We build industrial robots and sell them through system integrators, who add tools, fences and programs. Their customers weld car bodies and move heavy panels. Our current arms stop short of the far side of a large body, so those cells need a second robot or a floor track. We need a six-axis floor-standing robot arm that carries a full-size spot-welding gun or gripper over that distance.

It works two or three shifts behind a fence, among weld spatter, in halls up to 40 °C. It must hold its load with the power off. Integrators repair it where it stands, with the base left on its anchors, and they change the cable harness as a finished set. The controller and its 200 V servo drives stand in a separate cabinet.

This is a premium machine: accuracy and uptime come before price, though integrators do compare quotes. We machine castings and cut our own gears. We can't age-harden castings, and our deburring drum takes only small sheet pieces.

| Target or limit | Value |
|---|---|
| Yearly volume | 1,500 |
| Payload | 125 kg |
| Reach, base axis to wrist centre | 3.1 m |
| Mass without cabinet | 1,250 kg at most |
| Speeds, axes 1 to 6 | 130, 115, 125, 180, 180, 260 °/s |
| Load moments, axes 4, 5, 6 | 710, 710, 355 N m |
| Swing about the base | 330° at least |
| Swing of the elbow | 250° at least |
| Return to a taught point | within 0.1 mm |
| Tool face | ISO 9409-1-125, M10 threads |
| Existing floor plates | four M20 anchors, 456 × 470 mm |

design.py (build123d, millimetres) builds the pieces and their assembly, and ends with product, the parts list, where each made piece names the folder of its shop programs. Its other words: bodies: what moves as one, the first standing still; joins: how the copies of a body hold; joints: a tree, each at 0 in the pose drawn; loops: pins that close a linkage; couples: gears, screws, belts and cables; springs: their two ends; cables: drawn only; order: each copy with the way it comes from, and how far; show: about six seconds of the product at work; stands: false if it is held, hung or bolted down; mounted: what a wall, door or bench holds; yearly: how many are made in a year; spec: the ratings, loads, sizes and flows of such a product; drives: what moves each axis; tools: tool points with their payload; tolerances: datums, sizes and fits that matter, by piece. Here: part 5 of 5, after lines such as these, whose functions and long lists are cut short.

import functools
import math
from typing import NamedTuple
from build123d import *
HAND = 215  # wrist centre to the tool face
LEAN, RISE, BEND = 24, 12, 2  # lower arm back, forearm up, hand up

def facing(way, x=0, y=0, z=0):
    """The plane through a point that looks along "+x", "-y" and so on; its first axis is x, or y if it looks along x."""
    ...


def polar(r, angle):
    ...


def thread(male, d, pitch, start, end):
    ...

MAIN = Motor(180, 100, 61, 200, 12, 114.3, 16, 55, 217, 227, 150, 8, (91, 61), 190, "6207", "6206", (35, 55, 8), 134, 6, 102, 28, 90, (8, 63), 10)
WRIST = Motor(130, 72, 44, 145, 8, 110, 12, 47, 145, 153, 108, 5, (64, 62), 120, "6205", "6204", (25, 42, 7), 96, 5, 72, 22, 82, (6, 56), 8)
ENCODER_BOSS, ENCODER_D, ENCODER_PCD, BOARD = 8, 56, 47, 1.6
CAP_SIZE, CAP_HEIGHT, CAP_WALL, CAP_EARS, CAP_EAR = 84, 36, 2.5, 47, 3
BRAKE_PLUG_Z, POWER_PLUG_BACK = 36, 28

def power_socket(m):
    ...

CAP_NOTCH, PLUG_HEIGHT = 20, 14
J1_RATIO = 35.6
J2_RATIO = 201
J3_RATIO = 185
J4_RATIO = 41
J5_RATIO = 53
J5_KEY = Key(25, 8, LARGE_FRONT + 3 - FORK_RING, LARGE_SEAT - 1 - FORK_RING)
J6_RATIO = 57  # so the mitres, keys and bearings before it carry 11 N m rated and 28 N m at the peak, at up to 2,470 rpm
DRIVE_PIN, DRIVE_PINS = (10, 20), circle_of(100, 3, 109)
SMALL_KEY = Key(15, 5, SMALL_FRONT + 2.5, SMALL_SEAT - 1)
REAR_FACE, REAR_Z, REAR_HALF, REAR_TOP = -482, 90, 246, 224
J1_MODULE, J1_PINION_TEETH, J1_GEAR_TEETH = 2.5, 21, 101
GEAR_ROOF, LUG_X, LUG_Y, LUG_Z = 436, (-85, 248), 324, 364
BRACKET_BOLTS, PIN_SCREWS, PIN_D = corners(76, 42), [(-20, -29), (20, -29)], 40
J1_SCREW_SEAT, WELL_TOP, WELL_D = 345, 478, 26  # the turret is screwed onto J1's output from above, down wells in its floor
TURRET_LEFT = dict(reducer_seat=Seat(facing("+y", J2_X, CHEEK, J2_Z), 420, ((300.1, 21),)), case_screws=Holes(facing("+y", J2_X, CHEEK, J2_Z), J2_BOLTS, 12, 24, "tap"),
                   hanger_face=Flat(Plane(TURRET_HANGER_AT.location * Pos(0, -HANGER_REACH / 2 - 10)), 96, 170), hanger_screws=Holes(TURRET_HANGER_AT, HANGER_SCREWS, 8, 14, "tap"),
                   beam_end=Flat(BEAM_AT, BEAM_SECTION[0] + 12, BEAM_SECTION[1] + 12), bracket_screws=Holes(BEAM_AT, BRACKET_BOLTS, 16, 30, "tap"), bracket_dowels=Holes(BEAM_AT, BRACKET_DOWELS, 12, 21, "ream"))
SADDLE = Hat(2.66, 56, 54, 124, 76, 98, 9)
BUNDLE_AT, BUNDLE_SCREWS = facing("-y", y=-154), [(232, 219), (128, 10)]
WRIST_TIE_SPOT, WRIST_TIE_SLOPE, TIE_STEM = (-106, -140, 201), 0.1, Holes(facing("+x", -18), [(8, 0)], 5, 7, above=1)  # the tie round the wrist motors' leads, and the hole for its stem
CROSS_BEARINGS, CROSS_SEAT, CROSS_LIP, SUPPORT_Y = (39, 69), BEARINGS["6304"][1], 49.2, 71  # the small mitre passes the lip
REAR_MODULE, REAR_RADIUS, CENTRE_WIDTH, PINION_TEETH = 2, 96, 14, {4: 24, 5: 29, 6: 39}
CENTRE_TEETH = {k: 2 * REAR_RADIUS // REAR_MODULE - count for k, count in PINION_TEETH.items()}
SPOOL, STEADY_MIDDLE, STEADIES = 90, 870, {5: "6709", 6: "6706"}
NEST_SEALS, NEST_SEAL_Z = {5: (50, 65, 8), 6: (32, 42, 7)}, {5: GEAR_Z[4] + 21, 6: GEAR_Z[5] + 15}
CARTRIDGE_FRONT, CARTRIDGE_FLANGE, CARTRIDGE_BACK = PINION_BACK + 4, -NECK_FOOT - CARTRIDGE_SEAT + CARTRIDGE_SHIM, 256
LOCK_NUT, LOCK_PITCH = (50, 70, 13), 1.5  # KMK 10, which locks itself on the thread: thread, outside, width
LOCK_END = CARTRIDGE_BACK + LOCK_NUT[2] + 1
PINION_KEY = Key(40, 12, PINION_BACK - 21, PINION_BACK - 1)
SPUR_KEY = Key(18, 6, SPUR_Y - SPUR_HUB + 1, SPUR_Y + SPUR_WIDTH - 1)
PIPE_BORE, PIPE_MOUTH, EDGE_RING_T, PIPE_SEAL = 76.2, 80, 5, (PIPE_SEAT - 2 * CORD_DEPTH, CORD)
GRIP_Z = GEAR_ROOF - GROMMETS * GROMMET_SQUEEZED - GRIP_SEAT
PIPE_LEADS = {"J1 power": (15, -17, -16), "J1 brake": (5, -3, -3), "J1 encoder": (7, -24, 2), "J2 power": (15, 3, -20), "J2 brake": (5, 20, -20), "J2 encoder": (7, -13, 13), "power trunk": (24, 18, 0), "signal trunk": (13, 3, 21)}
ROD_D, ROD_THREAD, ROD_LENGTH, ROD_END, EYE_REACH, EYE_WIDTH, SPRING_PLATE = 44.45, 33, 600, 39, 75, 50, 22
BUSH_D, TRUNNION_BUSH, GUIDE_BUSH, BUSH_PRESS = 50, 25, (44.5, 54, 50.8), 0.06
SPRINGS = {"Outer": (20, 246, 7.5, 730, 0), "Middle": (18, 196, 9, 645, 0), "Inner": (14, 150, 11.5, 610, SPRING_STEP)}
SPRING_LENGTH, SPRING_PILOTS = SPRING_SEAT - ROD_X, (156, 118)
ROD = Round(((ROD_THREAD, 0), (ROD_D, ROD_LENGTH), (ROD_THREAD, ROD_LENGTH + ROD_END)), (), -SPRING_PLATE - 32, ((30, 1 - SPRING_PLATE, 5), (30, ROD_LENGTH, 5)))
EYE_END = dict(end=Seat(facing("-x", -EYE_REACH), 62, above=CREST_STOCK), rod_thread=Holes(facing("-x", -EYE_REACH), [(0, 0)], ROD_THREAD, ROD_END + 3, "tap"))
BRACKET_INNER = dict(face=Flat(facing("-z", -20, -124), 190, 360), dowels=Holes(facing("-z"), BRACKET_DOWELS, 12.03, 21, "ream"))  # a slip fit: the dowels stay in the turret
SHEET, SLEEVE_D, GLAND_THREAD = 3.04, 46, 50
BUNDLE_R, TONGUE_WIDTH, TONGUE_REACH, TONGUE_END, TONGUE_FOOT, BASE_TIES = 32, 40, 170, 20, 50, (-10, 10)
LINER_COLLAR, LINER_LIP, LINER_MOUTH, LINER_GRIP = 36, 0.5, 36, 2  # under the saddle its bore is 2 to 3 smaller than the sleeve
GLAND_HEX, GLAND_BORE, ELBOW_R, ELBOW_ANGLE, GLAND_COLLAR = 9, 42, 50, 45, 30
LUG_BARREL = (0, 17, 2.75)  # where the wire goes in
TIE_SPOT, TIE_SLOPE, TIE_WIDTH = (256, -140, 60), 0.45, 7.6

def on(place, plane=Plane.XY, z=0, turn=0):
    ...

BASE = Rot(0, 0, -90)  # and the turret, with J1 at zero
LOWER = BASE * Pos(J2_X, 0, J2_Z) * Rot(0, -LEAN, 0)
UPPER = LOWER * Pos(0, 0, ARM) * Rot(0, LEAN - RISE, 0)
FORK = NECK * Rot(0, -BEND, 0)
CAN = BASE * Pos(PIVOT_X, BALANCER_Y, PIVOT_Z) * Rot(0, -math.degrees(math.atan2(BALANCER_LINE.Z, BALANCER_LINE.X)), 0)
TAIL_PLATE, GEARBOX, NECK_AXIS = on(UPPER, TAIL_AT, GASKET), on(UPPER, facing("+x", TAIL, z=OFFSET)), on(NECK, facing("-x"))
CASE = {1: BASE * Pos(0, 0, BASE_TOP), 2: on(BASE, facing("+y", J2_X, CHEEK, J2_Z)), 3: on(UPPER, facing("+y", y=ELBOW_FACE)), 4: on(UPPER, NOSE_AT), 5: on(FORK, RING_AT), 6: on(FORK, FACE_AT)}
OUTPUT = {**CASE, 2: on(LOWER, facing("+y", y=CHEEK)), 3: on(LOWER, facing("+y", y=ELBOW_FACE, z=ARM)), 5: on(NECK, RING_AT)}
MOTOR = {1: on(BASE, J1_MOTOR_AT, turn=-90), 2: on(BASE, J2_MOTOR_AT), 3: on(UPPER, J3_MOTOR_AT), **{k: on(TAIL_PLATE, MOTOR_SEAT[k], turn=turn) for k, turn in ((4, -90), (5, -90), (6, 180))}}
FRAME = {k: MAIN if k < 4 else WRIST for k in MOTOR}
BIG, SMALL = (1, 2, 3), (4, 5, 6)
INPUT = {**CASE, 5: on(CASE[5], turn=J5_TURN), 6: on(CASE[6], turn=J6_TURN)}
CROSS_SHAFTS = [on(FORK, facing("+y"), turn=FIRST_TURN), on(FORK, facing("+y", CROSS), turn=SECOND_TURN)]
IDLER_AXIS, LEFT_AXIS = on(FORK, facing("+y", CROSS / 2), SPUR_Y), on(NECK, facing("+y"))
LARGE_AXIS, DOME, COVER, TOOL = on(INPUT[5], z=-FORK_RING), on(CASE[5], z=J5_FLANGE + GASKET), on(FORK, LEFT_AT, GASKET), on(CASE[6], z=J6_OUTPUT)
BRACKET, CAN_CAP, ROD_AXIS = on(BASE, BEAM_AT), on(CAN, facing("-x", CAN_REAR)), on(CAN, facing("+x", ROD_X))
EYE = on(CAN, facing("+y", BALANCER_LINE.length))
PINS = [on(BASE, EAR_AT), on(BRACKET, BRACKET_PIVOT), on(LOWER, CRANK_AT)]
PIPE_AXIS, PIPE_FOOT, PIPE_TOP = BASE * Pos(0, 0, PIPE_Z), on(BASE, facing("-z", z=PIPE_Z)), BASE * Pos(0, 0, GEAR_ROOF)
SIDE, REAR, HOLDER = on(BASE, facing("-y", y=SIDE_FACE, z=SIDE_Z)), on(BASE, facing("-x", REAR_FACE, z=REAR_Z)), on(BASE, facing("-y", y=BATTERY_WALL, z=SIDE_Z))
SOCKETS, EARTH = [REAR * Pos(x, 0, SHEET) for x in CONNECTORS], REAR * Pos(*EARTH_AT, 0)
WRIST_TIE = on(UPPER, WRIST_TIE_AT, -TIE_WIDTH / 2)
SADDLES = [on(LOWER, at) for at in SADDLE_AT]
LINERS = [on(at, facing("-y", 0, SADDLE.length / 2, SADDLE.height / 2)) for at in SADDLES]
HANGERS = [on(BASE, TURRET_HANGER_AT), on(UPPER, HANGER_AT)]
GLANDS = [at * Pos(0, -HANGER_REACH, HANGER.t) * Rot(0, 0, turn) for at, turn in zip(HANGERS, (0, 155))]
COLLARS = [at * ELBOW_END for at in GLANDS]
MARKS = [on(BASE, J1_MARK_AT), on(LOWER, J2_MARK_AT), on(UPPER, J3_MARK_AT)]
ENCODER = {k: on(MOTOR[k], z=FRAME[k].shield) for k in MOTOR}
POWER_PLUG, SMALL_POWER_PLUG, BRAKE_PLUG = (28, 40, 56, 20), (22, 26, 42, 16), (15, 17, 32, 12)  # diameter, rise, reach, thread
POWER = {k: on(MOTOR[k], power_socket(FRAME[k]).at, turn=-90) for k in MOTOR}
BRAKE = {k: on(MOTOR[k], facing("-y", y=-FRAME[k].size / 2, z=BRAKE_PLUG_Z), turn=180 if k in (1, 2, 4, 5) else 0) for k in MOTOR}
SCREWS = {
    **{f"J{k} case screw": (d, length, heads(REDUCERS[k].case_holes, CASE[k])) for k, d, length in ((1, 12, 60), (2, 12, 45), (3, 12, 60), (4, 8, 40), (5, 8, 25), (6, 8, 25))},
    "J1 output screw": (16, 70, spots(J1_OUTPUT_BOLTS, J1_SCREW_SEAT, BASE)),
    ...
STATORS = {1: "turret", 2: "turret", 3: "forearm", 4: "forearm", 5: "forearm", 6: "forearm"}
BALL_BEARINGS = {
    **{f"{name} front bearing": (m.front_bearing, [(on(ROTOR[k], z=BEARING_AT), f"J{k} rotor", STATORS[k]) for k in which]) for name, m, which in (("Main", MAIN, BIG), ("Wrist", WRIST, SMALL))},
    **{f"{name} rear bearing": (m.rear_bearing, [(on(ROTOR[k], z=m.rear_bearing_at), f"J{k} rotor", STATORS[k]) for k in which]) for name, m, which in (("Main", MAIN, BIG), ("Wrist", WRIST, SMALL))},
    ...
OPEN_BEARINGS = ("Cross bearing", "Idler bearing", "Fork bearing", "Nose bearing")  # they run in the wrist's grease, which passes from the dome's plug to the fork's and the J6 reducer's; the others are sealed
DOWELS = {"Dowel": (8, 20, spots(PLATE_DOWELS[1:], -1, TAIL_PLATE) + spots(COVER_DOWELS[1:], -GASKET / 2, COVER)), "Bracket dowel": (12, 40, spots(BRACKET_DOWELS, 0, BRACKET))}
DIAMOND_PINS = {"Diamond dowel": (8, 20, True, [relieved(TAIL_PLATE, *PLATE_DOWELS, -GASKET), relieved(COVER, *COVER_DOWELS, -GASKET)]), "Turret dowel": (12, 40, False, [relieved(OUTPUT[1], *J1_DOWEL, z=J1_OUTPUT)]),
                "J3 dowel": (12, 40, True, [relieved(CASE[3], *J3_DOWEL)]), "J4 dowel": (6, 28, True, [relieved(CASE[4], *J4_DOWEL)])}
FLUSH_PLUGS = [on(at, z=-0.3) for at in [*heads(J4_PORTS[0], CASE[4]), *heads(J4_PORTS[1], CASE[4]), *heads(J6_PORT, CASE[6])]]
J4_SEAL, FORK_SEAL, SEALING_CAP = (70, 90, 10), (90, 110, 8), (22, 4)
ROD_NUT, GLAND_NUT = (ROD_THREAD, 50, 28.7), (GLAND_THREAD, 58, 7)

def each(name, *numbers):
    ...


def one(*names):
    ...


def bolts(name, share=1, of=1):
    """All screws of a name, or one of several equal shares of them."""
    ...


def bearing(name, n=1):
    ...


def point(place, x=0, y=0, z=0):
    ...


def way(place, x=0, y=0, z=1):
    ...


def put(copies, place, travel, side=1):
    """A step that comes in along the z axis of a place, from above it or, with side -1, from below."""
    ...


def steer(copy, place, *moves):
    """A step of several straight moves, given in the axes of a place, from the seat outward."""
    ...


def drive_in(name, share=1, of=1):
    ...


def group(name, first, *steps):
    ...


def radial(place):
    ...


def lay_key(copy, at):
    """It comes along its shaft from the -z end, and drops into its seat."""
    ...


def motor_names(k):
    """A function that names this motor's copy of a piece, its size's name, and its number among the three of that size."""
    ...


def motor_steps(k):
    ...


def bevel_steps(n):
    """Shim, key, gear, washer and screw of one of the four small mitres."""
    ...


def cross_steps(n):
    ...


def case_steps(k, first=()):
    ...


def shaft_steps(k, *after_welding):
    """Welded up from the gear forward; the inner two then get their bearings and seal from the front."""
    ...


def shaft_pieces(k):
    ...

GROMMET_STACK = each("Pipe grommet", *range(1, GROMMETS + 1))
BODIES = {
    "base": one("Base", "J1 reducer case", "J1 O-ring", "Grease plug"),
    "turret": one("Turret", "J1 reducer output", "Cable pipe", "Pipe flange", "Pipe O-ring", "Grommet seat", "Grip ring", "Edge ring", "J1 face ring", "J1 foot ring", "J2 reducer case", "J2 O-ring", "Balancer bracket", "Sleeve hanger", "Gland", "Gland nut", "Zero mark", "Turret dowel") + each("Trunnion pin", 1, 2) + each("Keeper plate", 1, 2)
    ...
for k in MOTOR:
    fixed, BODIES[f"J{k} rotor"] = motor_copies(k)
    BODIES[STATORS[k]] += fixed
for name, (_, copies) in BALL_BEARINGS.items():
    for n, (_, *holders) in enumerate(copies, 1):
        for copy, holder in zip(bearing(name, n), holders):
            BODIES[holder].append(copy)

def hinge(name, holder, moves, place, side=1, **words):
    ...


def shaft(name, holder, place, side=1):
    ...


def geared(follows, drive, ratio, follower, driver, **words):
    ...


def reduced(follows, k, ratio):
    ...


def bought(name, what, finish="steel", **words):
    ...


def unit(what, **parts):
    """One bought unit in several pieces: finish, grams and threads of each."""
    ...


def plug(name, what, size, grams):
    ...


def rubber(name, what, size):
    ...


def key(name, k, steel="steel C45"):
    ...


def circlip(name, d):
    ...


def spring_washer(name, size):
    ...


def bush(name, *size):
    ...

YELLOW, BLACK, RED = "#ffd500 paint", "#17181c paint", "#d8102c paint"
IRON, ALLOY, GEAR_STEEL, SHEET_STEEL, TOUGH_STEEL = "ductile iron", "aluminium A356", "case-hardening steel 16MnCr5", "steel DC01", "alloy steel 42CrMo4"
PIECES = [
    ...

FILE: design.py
    unit("frameless servo motor 200 V 2.5 kW, 8 N m at standstill, 4000 rpm at most", Wrist_stator=(BLACK, 4200, power_socket(WRIST).threads()), Wrist_rotor=("steel", 1300)),
    unit("spring-applied brake 90 V 30 W, 60 N m", Main_brake=("steel", 2000), Main_brake_disc=("steel", 500)),
    unit("spring-applied brake 90 V 20 W, 16 N m", Wrist_brake=("steel", 1000), Wrist_brake_disc=("steel", 230)),
    plug("Main power plug", "keyed round plug and socket, 4 poles 46 A, 90 A for 10 s", POWER_PLUG, 160),
    plug("Wrist power plug", "keyed round plug and socket, 4 poles 23 A, 45 A for 10 s", SMALL_POWER_PLUG, 90),
    plug("Brake plug", "keyed round plug and socket, 2 poles 5 A", BRAKE_PLUG, 30),
    bought("Encoder plug", "keyed round plug and socket, 10 poles 2 A", "black plastic", grams=50),
    bought("Encoder magnet", "MAGNET 8x3"),  # magnetised across its diameter
    *(part for size, m in (("Main", MAIN), ("Wrist", WRIST)) for part in (
        key(f"{size} key", m.shaft_key), key(f"{size} brake key", m.brake_key), circlip(f"{size} brake circlip", m.hub), spring_washer(f"{size} spring washer", m.rear_bearing),
        circlip(f"{size} bearing circlip", m.journal), bought(f"{size} motor washer", f"ISO7089 M{m.bolt}", "blackened steel"), rubber(f"{size} shaft seal", "lip seal", m.seal), rubber(f"{size} O-ring", "O-ring", m.o_ring))),
    rubber("Pipe O-ring", "O-ring", PIPE_SEAL), rubber("Gearbox seal", "lip seal", J4_SEAL), rubber("Fork seal", "lip seal", FORK_SEAL),
    key("Pinion key", PINION_KEY), key("Small bevel key", SMALL_KEY, TOUGH_STEEL), key("Large bevel key", J5_KEY, TOUGH_STEEL), key("Spur key", SPUR_KEY, TOUGH_STEEL),
    bought("J1 circlip", "light-series circlip 120x2", "blackened steel", material="spring steel", flexible=True), circlip("Neck circlip", 17), circlip("Small circlip", 15), circlip("Spur circlip", 18), circlip("Bore circlip", CROSS_SEAT),
    circlip("Guide circlip", GUIDE_BUSH[1]), *(bought(name, f"ISO 8734 hardened dowel pin {d}x{length}", material="bearing steel 100Cr6") for name, (d, length, _) in DOWELS.items()),
    *(bought(name, f"hardened diamond locating pin {d}x{length}", material="bearing steel 100Cr6") for name, (d, length, *_) in DIAMOND_PINS.items()),
    bought("Drive pin", f"ISO 8752 spring pin {DRIVE_PIN[0]}x{DRIVE_PIN[1]}", "blackened steel", material="spring steel"),
    bought("J1 end washer", "DIN 440 washer 11", material="steel"), bought("Wrist end washer", "DIN 440 washer 9", material="steel"), bought("Clinch nut", "CLINCH M4"), *(bought(name, "cable tie 7.6 wide", "black plastic", material="PA6") for name in ("Cable tie", "Base tie")),
    bought("Wrist lead tie", "push-mount cable tie 7.6 wide, for a 5 hole", "black plastic", material="PA6"),
    bush("Eye bush", PIN_D, BUSH_D, EYE_WIDTH), bush("Guide bush", *GUIDE_BUSH), bush("Trunnion bush", PIN_D, BUSH_D, TRUNNION_BUSH),
    bought("Rod nut", "ISO 8673 nut M33x2", material="steel", threads=[thread(False, ROD_THREAD, 2, (0, 0, 0), (0, 0, ROD_NUT[2]))]),
    bought("Battery holder", "battery holder 4 x D, 6 V, with a 0.5 A resettable fuse", "black plastic", material="PP", grams=70), bought("Cell", "alkaline cell LR20 1.5 V", grams=140),
    bought("Connector", "keyed modular connector size 24B with its gasket, 600 V, contacts to 40 A, 90 A for 10 s", "grey paint", grams=420), bought("Earth lug", "ring terminal M6 for the earth wire", "brass", material="brass"),
    bought("Gland", "split conduit gland M50x1.5, 45 degree elbow", "black plastic", material="PA6", threads=[thread(True, GLAND_THREAD, 1.5, (0, 0, 0), (0, 0, -14))]),
    bought("Gland nut", "split lock nut M50x1.5", "black plastic", material="PA6", threads=[thread(False, GLAND_THREAD, 1.5, (0, 0, 0), (0, 0, GLAND_NUT[2]))]),
    *(bought(f"{name} {side}", f"ball bearing {size}{'' if name in OPEN_BEARINGS else '-2RS'}", material="bearing steel 100Cr6") for name, (size, _) in BALL_BEARINGS.items() for side in ("inner", "outer")),
    *(bought(name, f"ISO4762 M{d}x{length}", "zinc steel" if name in ("Side plate screw", "Bundle screw") else "blackened steel") for name, (d, length, _) in SCREWS.items()),
]
PIECES = {name: piece for pieces in PIECES for name, piece in pieces.items()}
PIECES["Balancer rod"]["threads"] = [thread(True, ROD_THREAD, 2, (0, 0, a), (0, 0, b)) for a, b in ((ROD.start, 1 - SPRING_PLATE), (ROD_LENGTH + 5, ROD_LENGTH + ROD_END))]
PIECES["J5 pinion shaft"]["threads"] = [thread(True, LOCK_NUT[0], LOCK_PITCH, (0, 0, CARTRIDGE_BACK + 2), (0, 0, LOCK_END))]
PIECES["Rod eye"]["threads"] = EYE_END["rod_thread"].threads()

JOINS = [
    *([copy(a), copy(b), "press"] for copy, *_ in map(motor_names, MOTOR) for a, b in (("rotor", "motor shaft"), ("front bearing inner", "motor shaft"), ("shaft seal", "motor housing"))),
    *([f"{piece}-{k}", motor_names(k)[0](holder), how] for k in MOTOR for piece, holder, how in (("Magnet holder", "motor shaft", "press"), ("Cap gasket", "end shield", "glue"))),
    *([f"Encoder magnet-{k}", f"Magnet holder-{k}", "glue"] for k in MOTOR),
    *([f"J{k} steady bearing inner-1", f"J{k} spool-1", "press"] for k in STEADIES), ["Large bevel pinion-1", "J5 pinion shaft-1", "press"],
    *([f"Small bevel gear-{n}", shaft_copy, "press"] for n, shaft_copy in enumerate(("J6 pinion shaft-1", "Cross shaft-1", "Cross shaft-2", "J6 reducer input-1"), 1)),
    *([f"Spur gear-{n}", f"Cross shaft-{n}", "press"] for n in (1, 2)), ["Large bevel gear-1", "J5 reducer input-1", "press"], ["J1 gear-1", "J1 reducer input-1", "press"],
    *([f"J4 input seal-{n}", "J4 reducer output-1", "press"] for n in (1, 2)), ["Cartridge seal-1", "Cartridge-1", "press"], ["Nose seal-1", "J5 pinion shaft-1", "press"], *([f"J{k} gear seal-1", f"J{k - 1} gear-1", "press"] for k in NEST_SEALS),
    *([a, b, "weld"] for k in SMALL for a, b in zip(shaft_pieces(k), shaft_pieces(k)[1:])),
    ["Pipe flange-1", "Cable pipe-1", "press"], ["Idler pin-1", "Gear cover-1", "press"], *([f"Idler bearing outer-{n}", "Idler-1", "press"] for n in (1, 2)), ["Gearbox seal-1", "Forearm-1", "press"], ["Fork seal-1", "Fork-1", "press"],
    ["Fork bearing inner-1", "Carrier-1", "press"], ["Eye bush-1", "Rod eye-1", "press"], *([copy, "Balancer can-1", "press"] for copy in ("Guide bush-1", "Trunnion bush-1", "Trunnion bush-2")),
    *([copy, holder, "press"] for holder, copies in (("Forearm-1", one("Dowel", "Diamond dowel") + one("J3 dowel", "J4 dowel")), ("Fork-1", ["Dowel-2", "Diamond dowel-2"]), ("Turret-1", each("Bracket dowel", 1, 2)),
                                                     ("J1 reducer output-1", one("Turret dowel")), ("Connector panel-1", each("Clinch nut", *range(1, 9)))) for copy in copies),
    *([copy, holder, "press"] for copy in each("Drive pin", 1, 2, 3) for holder in one("J6 reducer output", "Tool flange")),
    ["Sealing cap-1", "Tool flange-1", "press"], ["Lead grommet-1", "Base-1", "press"], *([copy, "Cable pipe-1", "press"] for copy in GROMMET_STACK), ["Edge ring-1", "Cable pipe-1", "glue"], ["Cable tie-1", "Bundle bracket-1", "tie"],
    *([f"Sleeve liner-{n}", f"Sleeve saddle-{n}", "glue"] for n in (1, 2)), ["Wrist lead tie-1", "Forearm-1", "press"], ["Tie bracket-1", "Connector panel-1", "weld"], *([copy, "Tie bracket-1", "tie"] for copy in each("Base tie", 1, 2)),
]

# The pins of the J1 and J6 outputs are pressed in on the bench, with the output's back on an anvil.
# The pipe goes onto J1's reducer on the bench; from there on the robot is built, and taken apart, from above on its anchored base.
# The harness goes in finished, with its motor plugs on: glands and grommet open round it, the saddles push onto it, and the small modules of the base's connectors pass down the pipe and clip into their frames.
COILS = one(*(f"{name} spring" for name in SPRINGS))
ORDER = [
    group("pipe", "Cable pipe-1", put("Pipe flange-1", PIPE_FOOT, 20), put("Pipe O-ring-1", BASE, 25), put("Edge ring-1", PIPE_FOOT, 15)),
    group("panel", "Connector panel-1", put("Tie bracket-1", REAR, 20, -1), put(each("Clinch nut", *range(1, 9)), REAR, 10, -1), put(each("Connector", 1, 2), REAR, 60), drive_in("Connector screw"),
          *({"put": [copy], "in_place": "tied"} for copy in each("Base tie", 1, 2))),
    {"put": ["Base-1"]}, put("Lead grommet-1", HOLDER, 70), put("Battery holder-1", HOLDER, 90), drive_in("Holder screw"), put(each("Cell", 1, 2, 3, 4), HOLDER, 90), put("Side gasket-1", SIDE, 15),
    put("Side plate-1", SIDE, 20), drive_in("Side plate screw"),
    *case_steps(1, [put("Turret dowel-1", BASE, 30), put("J1 gear-1", BASE, 60), put("J1 circlip-1", BASE, 30), put(bearing("J1 gear bearing"), BASE, 30), put("J1 foot ring-1", PIPE_FOOT, 15), put("@pipe", PIPE_FOOT, 260), drive_in("Pipe screw")]),
    drive_in("Grease plug", 1, 8), put("Turret-1", BASE, 160), put(bolts("J1 output screw"), BASE, WELL_TOP - J1_SCREW_SEAT + 75),
    *(steer(copy, BASE, (0, 0, 85), (*polar(160, 255), 0)) for copy in ("Grommet seat-1", *GROMMET_STACK, "Grip ring-1")), put(bolts("Grip screw"), BASE, 130),
    drive_in("Grease plug", 2, 8), drive_in("Grease plug", 2, 4), put("Zero mark-1", MARKS[0], 10), drive_in("Mark screw", 1, 3),
    group("lower gland", "Sleeve hanger-1", put("Gland-1", GLANDS[0], 25), put("Gland nut-1", GLANDS[0], 20, -1)), put("@lower gland", HANGERS[0], 40), drive_in("Hanger screw", 1, 2),
    *motor_steps(1), *case_steps(2), put("Lower arm-1", OUTPUT[2], 160), drive_in("J2 output screw"), put("Zero mark-2", MARKS[1], 10), drive_in("Mark screw", 2, 3), *motor_steps(2),
    group("rod", "Balancer rod-1", put("Spring plate-1", ROD_AXIS, 70, -1), put("Rod nut-1", ROD_AXIS, 40, -1)),
    group("eye", "Rod eye-1", put("Eye bush-1", EYE, 60)),
    group("balancer", "Balancer can-1", put("Guide bush-1", ROD_AXIS, 65), put("Guide circlip-1", ROD_AXIS, 15), put("Trunnion bush-1", PINS[0], 35), put("Trunnion bush-2", PINS[1], 35), put(COILS, ROD_AXIS, 540, -1), put("@rod", ROD_AXIS, 730, -1),
          put("@eye", ROD_AXIS, 50), put("Balancer cap-1", CAN_CAP, 30), drive_in("Balancer cap screw")),
    put("@balancer", ROD_AXIS, 560, -1), put(each("Bracket dowel", 1, 2), BRACKET, 30), put("Balancer bracket-1", BRACKET, 30), drive_in("Bracket screw"),
    *(step for n, (pin, at) in enumerate(zip(("Trunnion pin-1", "Trunnion pin-2", "Crank pin-1"), PINS), 1) for step in (
        group(f"pin {n}", pin, put(f"Keeper plate-{n}", at * Rot(90, 0, 0), 12)), put(f"@pin {n}", at, 110 if n == 3 else 70), drive_in("Keeper screw", n, 3))),
    shaft_steps(4), shaft_steps(5), shaft_steps(6, put(bearing("Tail bearing"), GEARBOX, 20, -1)),
    group("upper gland", "Sleeve hanger-2", put("Gland-2", GLANDS[1], 25), put("Gland nut-2", GLANDS[1], 20, -1)),
    group("upper arm", "Forearm-1", drive_in("Bulkhead plug"), put("Gearbox seal-1", TAIL_PLATE, 130), put(bearing("J4 gear bearing"), TAIL_PLATE, 120), *(put(f"@J{k} shaft", TAIL_PLATE, 1760) for k in SMALL), put(one("Dowel", "Diamond dowel"), TAIL_PLATE, 20),
          put("Plate gasket-1", TAIL_PLATE, 20), put("Tail shim-1", TAIL_PLATE, 10), put("Motor plate-1", TAIL_PLATE, 30), drive_in("Motor plate screw"), drive_in("Grease plug", 3, 4), drive_in("Grease plug", 4, 4), put("Zero mark-3", MARKS[2], 10), drive_in("Mark screw", 3, 3),
          put("J3 dowel-1", CASE[3], 30), *case_steps(3), put("J4 dowel-1", CASE[4], 25), *case_steps(4, [put("J4 input seal-1", CASE[4], 55, -1), put("J4 input seal-2", CASE[4], 30), *(put(f"Flush plug-{n}", FLUSH_PLUGS[n - 1], 15) for n in (1, 2))]),
          put("@upper gland", HANGERS[1], 30), drive_in("Hanger screw", 2, 2)),
    put("@upper arm", OUTPUT[3], 160, -1), drive_in("J3 output screw"), *motor_steps(3), put("Bundle bracket-1", on(UPPER, BUNDLE_AT), 20), drive_in("Bundle screw"),
    group("inner pinion", "J6 pinion shaft-1", put(bearing("Nose bearing"), NECK_AXIS, 35, -1), *bevel_steps(1)),
    group("outer pinion", "J5 pinion shaft-1", put("Nose seal-1", NECK_AXIS, 40, -1), put("Pinion key-1", radial(NECK_AXIS), 20), put("Large bevel pinion-1", NECK_AXIS, 50, -1), put(bearing("Cartridge bearing", 1), NECK_AXIS, 270)),
    group("cartridge", "Cartridge-1", put("Cartridge seal-1", NECK_AXIS, 35, -1), put("Cartridge O-ring-1", NECK_AXIS, 190, -1), put("@outer pinion", NECK_AXIS, 270, -1), put(bearing("Cartridge bearing", 2), NECK_AXIS, 80), put("Lock nut-1", NECK_AXIS, 60), put("@inner pinion", NECK_AXIS, 340, -1),
          put(bearing("Neck bearing"), NECK_AXIS, 60), put("Neck circlip-1", NECK_AXIS, 55)),
    cross_steps(1), cross_steps(2),
    group("carrier", "Carrier-1", put(bearing("Fork bearing"), LEFT_AXIS, 60, -1), put("Carrier gasket-1", LEFT_AXIS, 35, -1), put("@cross shaft 1", LEFT_AXIS, 85), put("Cross shim-1", LEFT_AXIS, 35), put("Bore circlip-1", LEFT_AXIS, 35)),
    group("idler", "Idler-1", *(put(bearing("Idler bearing", n), IDLER_AXIS, 30) for n in (1, 2))),
    group("cover", "Gear cover-1", put("Idler pin-1", IDLER_AXIS, 50, -1), put("@idler", IDLER_AXIS, 35, -1), put("Small circlip-1", IDLER_AXIS, 10, -1)),
    group("fork", "Fork-1", put("Fork seal-1", COVER, 35), put("@cross shaft 2", COVER, 85), put("Cross shim-2", COVER, 35), put("Bore circlip-2", COVER, 35), *case_steps(6, [put(each("Drive pin", 1, 2, 3), TOOL, 20), *bevel_steps(4), put("Flush plug-3", FLUSH_PLUGS[2], 15)]),
          put("Tool flange-1", TOOL, 20), drive_in("Flange screw"), put("Sealing cap-1", TOOL, 25), drive_in("Wrist grease plug", 2, 2)),
    group("neck", "Wrist body-1", put("Cartridge shim-1", NECK_AXIS, 30), put("@cartridge", NECK_AXIS, 270), drive_in("Cartridge screw")),
    put("@neck", CASE[4], 110),
    *({"put": bolts("J4 output screw", n + 1, 3), "path": [[35 * v for v in way(CASE[4])], [140 * v for v in way(CASE[4], *polar(1, 120 * n), 0)]]} for n in range(3)),
    put("@fork", CASE[6], 200), *case_steps(5, [put("J5 flange ring-1", CASE[5], 80, -1), put("Large shim-1", CASE[5], 30, -1), lay_key("Large bevel key-1", INPUT[5]), put("Large bevel gear-1", CASE[5], 30, -1), put("Large bevel washer-1", CASE[5], 10, -1),
                                                 drive_in("Large bevel screw")]), drive_in("J5 output screw"),
    put("Dome gasket-1", DOME, 30), put("Dome-1", DOME, 50), drive_in("Dome screw"), drive_in("Wrist grease plug", 1, 2), put("@carrier", COVER, 90), drive_in("Carrier screw"),
    put(each("Spur gear", 1, 2), COVER, 30), put(each("Spur circlip", 1, 2), COVER, 10), put(["Dowel-2", "Diamond dowel-2"], COVER, 20), put("Cover gasket-1", COVER, 30), put("@cover", COVER, 35), drive_in("Gear cover screw"),
    *(step for k in SMALL for step in motor_steps(k)),
    *(step for n in (1, 2) for step in (group(f"saddle {n}", f"Sleeve saddle-{n}", put(f"Sleeve liner-{n}", SADDLES[n - 1], 70, -1)), put(f"@saddle {n}", SADDLES[n - 1], 30), drive_in("Saddle screw", n, 2))),
    {"put": ["Cable tie-1"], "in_place": "tied"}, put("Wrist lead tie-1", radial(WRIST_TIE), 15),
    put("@panel", REAR, 210), drive_in("Panel screw"), put("Earth lug-1", REAR, 20), drive_in("Earth screw"),
]


def via(holder, place, spot, heading):
    return [holder, point(place, *spot), way(place, *heading)]


def lead(d, *through, finish="black rubber"):
    return {"d": d, "finish": finish, "through": list(through)}


UP, DOWN, AHEAD, BACK, LEFT, RIGHT = (0, 0, 1), (0, 0, -1), (1, 0, 0), (-1, 0, 0), (0, 1, 0), (0, -1, 0)
LEAD_D = {"power": (15, 8), "brake": (5, 5), "encoder": (7, 6)}  # main axes, wrist
PIN_FACE = REAR_FACE - SHEET + 28  # the inner end of the base's connectors


def into_plug(k, kind):
    """The last two points of a lead, square into its plug."""
    if kind == "encoder":
        return [via(STATORS[k], ENCODER[k], (0, -CAP_SIZE / 2 - 55 - back, PLUG_HEIGHT), LEFT) for back in (4, 0)]
    place, size = (BRAKE[k], BRAKE_PLUG) if kind == "brake" else (POWER[k], POWER_PLUG if k in BIG else SMALL_POWER_PLUG)
    return [via(STATORS[k], place, (size[2] + back, 0, size[1]), BACK) for back in (4, 0)]


def beside(path, left, up):
    """A lead's own way in a bundle, so far to the left of its middle and above it."""
    frames = [Plane(spot, x_dir=(-heading[1], heading[0], 0), z_dir=heading) for spot, heading in path]
    return [(tuple(frame.from_local_coords((left, up, 0))), tuple(frame.z_dir)) for frame in frames]


# From the ties in the base the bundle lies in a loose turn, and then rises into the pipe. So 1.05 m of it is free up to the grommet, and J1's 185 degrees twist it by 180 degrees a metre
LOOP_R, LOOP_Y, RISE_R = 92, 136, 88
LOOP_END = math.degrees(math.acos(LOOP_R / LOOP_Y))
BASE_LOOP = [*(((REAR_FACE + TONGUE_REACH + x, 0, REAR_Z), AHEAD) for x in (BASE_TIES[0], TONGUE_END)),
             *((tuple(Vector(-LOOP_R - LOOP_Y, LOOP_Y, REAR_Z) + Vector(polar(LOOP_Y, a))), (*polar(1, a + 90), 0)) for a in (-90, -45)),
             *((tuple(Vector(0, LOOP_Y, REAR_Z) + Vector(polar(LOOP_R, a))), (*polar(1, a - 90), 0)) for a in (180, 135, 90, 45, 0, LOOP_END - 90)),
             *(((*polar(RISE_R - across, LOOP_END), REAR_Z + RISE_R - below), (*polar(-below, LOOP_END), across)) for below, across in (polar(RISE_R, a) for a in (0, 45)))]


def up_the_pipe(name, pin):
    """From its place in a connector in two bends to the ties, round the loop, and up through the cable pipe and its grommet."""
    _, x, y = PIPE_LEADS[name]
    spot = Vector(x, y).rotate(Axis.Z, -LOOP_END)
    loop = beside(BASE_LOOP, -spot.Y, spot.X)
    start = Vector(PIN_FACE, pin[0], REAR_Z + pin[1])
    run = Vector(loop[0][0]) - start
    between = (tuple(start + run / 2), (2 * run.X**2 - run.length**2, 2 * run.X * run.Y, 2 * run.X * run.Z))
    return [*(via("base", BASE, *p) for p in [(tuple(start), AHEAD), between, *loop, ((x, y, REAR_Z + RISE_R), UP)]), *(via("turret", BASE, (x, y, z), UP) for z in (GRIP_Z, GEAR_ROOF))]


def turret_lead(k, kind, pin, *points):
    return lead(LEAD_D[kind][0], *up_the_pipe(f"J{k} {kind}", pin), *(via("turret", BASE, *p) for p in points), *into_plug(k, kind))


def trunk(name, pin, in_gland, *points):
    return lead(PIPE_LEADS[name][0], *up_the_pipe(name, pin), *(via("turret", BASE, *p) for p in points), via("turret", GLANDS[0], (*in_gland, -14), UP), via("turret", COLLARS[0], (*in_gland, 14), UP))


BUNDLE = [((430, 181, 174), (0.9, -1, 0.4)), ((448, 124, 182), RIGHT), ((439, 48, 144), (-0.25, -0.8, -1)), ((408, 0, 60), (-0.7, -0.9, -1)),
          ((338, -82, 28), (-1, -1, 0.15)), (TIE_SPOT, (-1, 0, TIE_SLOPE)), ((170, -142, 102), (-1, 0, 0.45)), ((70, -143, 150), (-1, 0, 0.45)), (WRIST_TIE_SPOT, (-1, 0, WRIST_TIE_SLOPE)), ((-250, -142, 196), BACK)]


def forearm_lead(k, kind, out, up, along, *points):
    """From the sleeve, through the gland, along so many points of the bundle, at its own place in it, and on to its plug."""
    return lead(LEAD_D[kind][k in SMALL], *(via("forearm", UPPER, *p) for p in [*beside(BUNDLE[:along], out, up), *points]), *into_plug(k, kind))


def motor_leads(k):
    """Inside the motor: from the brake's socket to its coil, and from the encoder's socket to its board."""
    m, holder = FRAME[k], STATORS[k]
    return [lead(3, via(holder, MOTOR[k], (0, 8 - m.size / 2, BRAKE_PLUG_Z), LEFT), via(holder, MOTOR[k], (0, -m.brake / 2, BRAKE_PLUG_Z), LEFT)),
            lead(2, via(holder, ENCODER[k], (0, 6 - CAP_SIZE / 2, 15), LEFT), via(holder, ENCODER[k], (0, -26, 17), LEFT), via(holder, ENCODER[k], (0, -19, ENCODER_BOSS + BOARD), DOWN))]


CABLES = [
    turret_lead(1, "power", (78, -9), ((-35, -23, 484), (-0.9, -0.4, 1)), ((-92, -61, 505), (-1, -1, 0)), ((-133, -135, 533), (-0.2, -0.8, 1))),
    turret_lead(1, "brake", (47, -10), ((-47, -24, 517), (-1, -0.3, 0.1)), ((-107, -75, 493), (-0.1, -1, -0.1))),
    turret_lead(1, "encoder", (-110, -10), ((-44, -10, 530), (-0.6, -0.3, 1)), ((-123, -50, 627), (-0.9, -0.7, 1)), ((-149, -124, 686), (0.5, -1, 0.4))),

    turret_lead(2, "power", (114, 2), ((25, -21, 487), (1, -0.1, 1)), ((69, -23, 514), (1, 0, 0.4)), ((186, -26, 525), (1, -0.2, 0.1)), ((263, -74, 547), (0.6, -1, 0.2))),
    turret_lead(2, "brake", (138, 10), ((69, -34, 496), (1, -0.2, 0.5)), ((178, -39, 569), (1, 0, 0.8))),
    turret_lead(2, "encoder", (-90, 0), ((42, -29, 530), (1, -0.6, 0.3)), ((158, -94, 509), (1, -0.8, -0.3)), ((255, -220, 527), (0.8, -0.8, 1))),
    trunk("power trunk", (60, 5), (8, 0), ((19, 21, 488), (0, 1, 1))),
    trunk("signal trunk", (-62, 9), (-10, -7), ((8, 35, 475), (0.2, 0.9, 1))),
    # Its loops, 0.85 m at the shoulder and 0.81 m at the elbow, keep bends of three diameters over the whole range of J2 and of J3, and pass 44 under the balancer's rod
    lead(SLEEVE_D, via("turret", COLLARS[0], (0, 0, 4), UP), via("turret", COLLARS[0], (0, 0, GLAND_COLLAR), UP),
         via("turret", BASE, (29, 281, 420), (0.2, 1, 0.1)), via("turret", BASE, (104, 395, 452), (1, 0.6, 0.3)), via("turret", BASE, (227, 417, 509), (1, -0.2, 0.7)), via("lower arm", LOWER, (23, 402, -21), (0.6, 0, 1)),
         via("lower arm", LINERS[0], (0, 0, -LINER_COLLAR - 2), UP), via("lower arm", LINERS[0], (0, 0, SADDLE.length), UP), via("lower arm", LOWER, (40, 421, 560), (0, -0.1, 1)), via("lower arm", LOWER, (60, 398, 710), (0.3, -0.35, 1)),
         via("lower arm", LINERS[1], (0, 0, -LINER_COLLAR), UP), via("lower arm", LINERS[1], (0, 0, SADDLE.length), UP), via("lower arm", LOWER, (35, 389, 1044), (-0.4, 0.3, 1)), via("lower arm", LOWER, (44, 423, 1173), (0.5, 0.1, 1)),
         via("forearm", UPPER, (94, 401, 226), (1, -0.5, 0.7)), via("forearm", UPPER, (206, 332, 239), (1, -0.7, -0.4)), via("forearm", UPPER, (309, 272, 174), (1, -0.5, -0.5)),
         via("forearm", COLLARS[1], (0, 0, GLAND_COLLAR), DOWN), via("forearm", COLLARS[1], (0, 0, 4), DOWN)),
    forearm_lead(3, "power", -4, -12, 6, ((171, -140, 72), (-1, 0, -0.1)), ((104, -125, 21), (-0.3, 0.4, -1)), ((97, -74, -55), (-0.3, 0.8, -1)), ((34, -53, -122), (-1, -0.5, -0.5))),
    forearm_lead(3, "brake", 5, -17, 6, ((150, -146, 80), (-1, 0.3, 0)), ((95, -129, 1), (0.3, 0.5, -1)), ((81, -66, -65), (-0.5, 1, -0.4)), ((64, -28, -97), (-1, 0.5, -0.8))),
    forearm_lead(3, "encoder", 8, -11, 7, ((102, -149, 70), (-0.5, 0, -1)), ((106, -163, -59), (0, -0.3, -1)), ((44, -211, -152), (-1, -0.4, 0.1))),
    forearm_lead(5, "power", -4, 8, 10, ((-331, -149, 202), (-1, -0.1, 0))),
    forearm_lead(5, "brake", -10, 4, 10, ((-299, -127, 166), (-0.6, 0.2, -1)), ((-339, -129, 146), (-1, -0.6, 0.4))),
    forearm_lead(5, "encoder", 9, 5, 10, ((-396, -182, 189), (-1, -0.3, 0)), ((-460, -186, 198), (-1, 0.4, 0.2))),
    forearm_lead(4, "power", 4, 10, 10, ((-317, -150, 290), (-0.3, 0, 1))),
    forearm_lead(4, "brake", -7, 14, 10, ((-322, -131, 250), (-1, 0, 1))),
    forearm_lead(4, "encoder", -1, 15, 10, ((-300, -140, 226), (-1, -0.1, 0.3)), ((-400, -170, 250), (-1, -0.4, 0.5)), ((-472, -188, 322), (-0.3, 0, 1))),
    forearm_lead(6, "power", -1, 0, 10, ((-314, -137, 157), (-0.7, 0.3, -1)), ((-338, -58, 99), (0, 1, -0.1)), ((-326, 50, 168), (-0.1, 0.5, 1))),
    forearm_lead(6, "brake", -9, -1, 10, ((-305, -131, 144), (-0.4, 0.2, -1)), ((-323, -60, 89), LEFT), ((-328, 13, 148), (-0.1, 0.1, 1))),
    forearm_lead(6, "encoder", 7, -1, 10, ((-332, -148, 154), (-1, 0.2, -0.9)), ((-421, -61, 105), (-0.5, 1, 0)), ((-477, 63, 169), (-0.1, 0.5, 1))),
    lead(4, via("base", HOLDER, (74, 28, 14), (1, 0, -1)), via("base", HOLDER, (80, 28, 0), DOWN), via("base", HOLDER, (80, 28, -30), DOWN), via("base", BASE, (-120, -130, 110), (-1, 0.1, -0.1)),
         via("base", BASE, (PIN_FACE, -130, REAR_Z), BACK)),
    lead(4, via("base", EARTH, LUG_BARREL, LEFT), via("base", EARTH, (0, 50, 12), (0, 1, 0.2)), via("base", SOCKETS[0], (0, -21.5, 14), LEFT), finish="#58a832 plastic"),
    *(cable for k in MOTOR for cable in motor_leads(k)),
]

# Both of the bracket's dowels are round, because they carry load; their holes are reamed in one holding with the face, to a close position
BRACKET_POSITIONS = {piece: {"features": [{"at": point(at.location, z=-holes.depth / 2), "position": 0.02} for at in holes.planes()]}
                     for piece, holes in (("Turret", TURRET_LEFT["bracket_dowels"]), ("Balancer bracket", BRACKET_INNER["dowels"]))}

product = {
    "name": "Six-axis heavy-payload robot arm",
    "yearly": 1500,
    "pieces": PIECES,
    "bodies": BODIES,
    "joins": JOINS,
    "joints": [
        hinge("J1", "base", "turret", CASE[1], range=[-185, 185]),
        hinge("J2", "turret", "lower arm", CASE[2], range=[LEAN - 60, LEAN + 76]),
        hinge("J3", "lower arm", "forearm", CASE[3], -1, range=[-67, 234]),  # the controller also bounds J3 by J2, which keeps the forearm off the balancer and the floor
        hinge("J4", "forearm", "wrist body", CASE[4], range=[-360, 360]),
        hinge("J5", "wrist body", "fork", CASE[5], range=[-125 - BEND, 125 - BEND]),
        hinge("J6", "fork", "flange", CASE[6], range=[-360, 360]),
        shaft("J1 gear", "turret", CASE[1]), *(shaft(f"J{k} rotor", STATORS[k], MOTOR[k], -1 if k in (2, 4, 5, 6) else 1) for k in MOTOR),
        *(shaft(f"J{k} shaft", "forearm", GEARBOX) for k in SMALL), shaft("J5 input", "fork", CASE[5]),
        shaft("first cross shaft", "fork", CROSS_SHAFTS[0]),  # it runs on the J5 axis, in the wrist body's carrier, and is counted from the fork
        shaft("idler", "fork", IDLER_AXIS), shaft("second cross shaft", "fork", CROSS_SHAFTS[1]), shaft("J6 input", "fork", CASE[6]),
        shaft("balancer can", "turret", on(CAN, facing("+y"))),
        {"name": "balancer rod", "type": "slide", "on": "balancer can", "moves": "balancer rod", "at": point(ROD_AXIS), "axis": way(ROD_AXIS)},
    ],
    "loops": [{"between": ["balancer rod", "lower arm"], "at": point(EYE), "axis": way(EYE)}],
    "springs": [{"copy": copy, "from": ["balancer can", point(ROD_AXIS, z=SPRING_LENGTH - step)], "to": ["balancer rod", point(ROD_AXIS, z=step)]} for copy, (*_, step) in zip(COILS, SPRINGS.values())],
    # The wrist is coupled: the J5 shaft also turns with J4, and the J6 shaft with J4 and J5, which the controller adds to the motors' angles. Each follows its own joint only
    "couples": [
        reduced("J1 gear", 1, J1_RATIO), geared("J1 rotor", "J1 gear", -J1_GEAR_TEETH / J1_PINION_TEETH, "J1 pinion-1", "J1 gear-1"),
        reduced("J2 rotor", 2, J2_RATIO), reduced("J3 rotor", 3, -J3_RATIO), reduced("J4 shaft", 4, J4_RATIO), reduced("J5 input", 5, -J5_RATIO), reduced("J6 input", 6, J6_RATIO),
        geared("J5 shaft", "J5 input", 1 - 1 / J5_RATIO, "Large bevel pinion-1", "Large bevel gear-1"),  # the mitres are 1:1; the input is counted from the fork, which turns once against it
        geared("second cross shaft", "J6 input", -1, "Small bevel gear-3", "Small bevel gear-4"), geared("idler", "second cross shaft", -1, "Idler-1", "Spur gear-2"),
        geared("first cross shaft", "idler", -1, "Spur gear-1", "Idler-1"), geared("J6 shaft", "first cross shaft", 1, "Small bevel gear-1", "Small bevel gear-2"),
        *(geared(f"J{k} rotor", f"J{k} shaft", -CENTRE_TEETH[k] / PINION_TEETH[k], f"J{k} pinion-1", f"J{k} gear-1") for k in SMALL),
    ],
    # Motor torque, 30 or 8 N m rated and 2.5 times that at its peak, times the ratios 171, 201, 185, 123, 120 and 83, at an efficiency of 0.8. J2 has the balancer's help besides.
    # J6 goes with J4 as well as with J5
    "drives": [{"joint": f"J{k}", "by": [motor_names(k)[0](part) for part in ("stator", "rotor")], "rated": rated, "peak": peak, "speed": speed, "brake": True, **({"with": f"J{k - 1}"} if k > 4 else {})}
               for k, (rated, peak, speed) in enumerate(((4000, 10000, 130), (4800, 12000, 115), (4400, 11000, 125), (780, 1950, 180), (760, 1900, 180), (510, 1290, 260)), 1)],
    "tools": [{"on": "Tool flange-1", "at": point(FORK, HAND), "payload_kg": 125}],
    # Supply, all from the controller's cabinet through the two connectors on the base; its emergency stop opens the drives' contactors and the brakes' relays:
    # - 200 V three-phase, one fused servo amplifier an axis: power connector, power lead with earth, power plug, stator.
    #   J1 to J3 take 32 A, and 80 A for a second, through 4 x 10 mm2; J4 to J6 take 11 A and 28 A through 4 x 1.5 mm2.
    #   The cores have thin 105 C insulation, and bear 38 and 12 A side by side in the sleeve at 40 C; each amplifier trips on its motor's I2t.
    # - 90 V DC, 0.33 A a main brake and 0.22 A a wrist brake, one fused relay output an axis: power connector, brake lead, brake plug, coil.
    # - 5 V DC, 0.1 A an encoder, RS-422 to the axis card: signal connector, encoder lead, encoder plug, board.
    # - 6 V from the four cells, fused in their holder, keeps the boards counting turns with the power off: battery lead, signal connector, encoder leads.
    # - Earth: each motor through its power lead, and the base through its own screw and the wire to the power connector's shell.
    # The leads of J3 to J6 run as two trunk cables to the gland on the turret, and in the sleeve to the gland on the forearm.
    "cables": CABLES,
    "order": ORDER,
    "tolerances": BRACKET_POSITIONS,
    "show": [
        {"move": {"J1": -35, "J2": 62, "J3": 12, "J5": -52}, "seconds": 1.5},
        {"move": {"J1": -35, "J2": 30, "J3": 14, "J5": -86, "J6": 90}, "seconds": 1},
        {"move": {"J1": 70, "J2": 55, "J3": 25, "J4": 90, "J5": 60, "J6": -120}, "seconds": 2},
        {"move": {f"J{k}": 0 for k in MOTOR}, "seconds": 1.5},
    ],
    "stands": False,
    "mounted": ["Base-1"],
    "spec": {"grams": 1115000, "mates": [["Tool flange-1", "PCD 125"]],
             "loads": [{"on": "Tool flange-1", "newtons": 125 * 9.81, "way": [0, 0, -1], "at": point(FORK, HAND)}, *({"joint": f"J{k}", "newton_metres": moment} for k, moment in zip(SMALL, (710, 710, 355)))]},
}
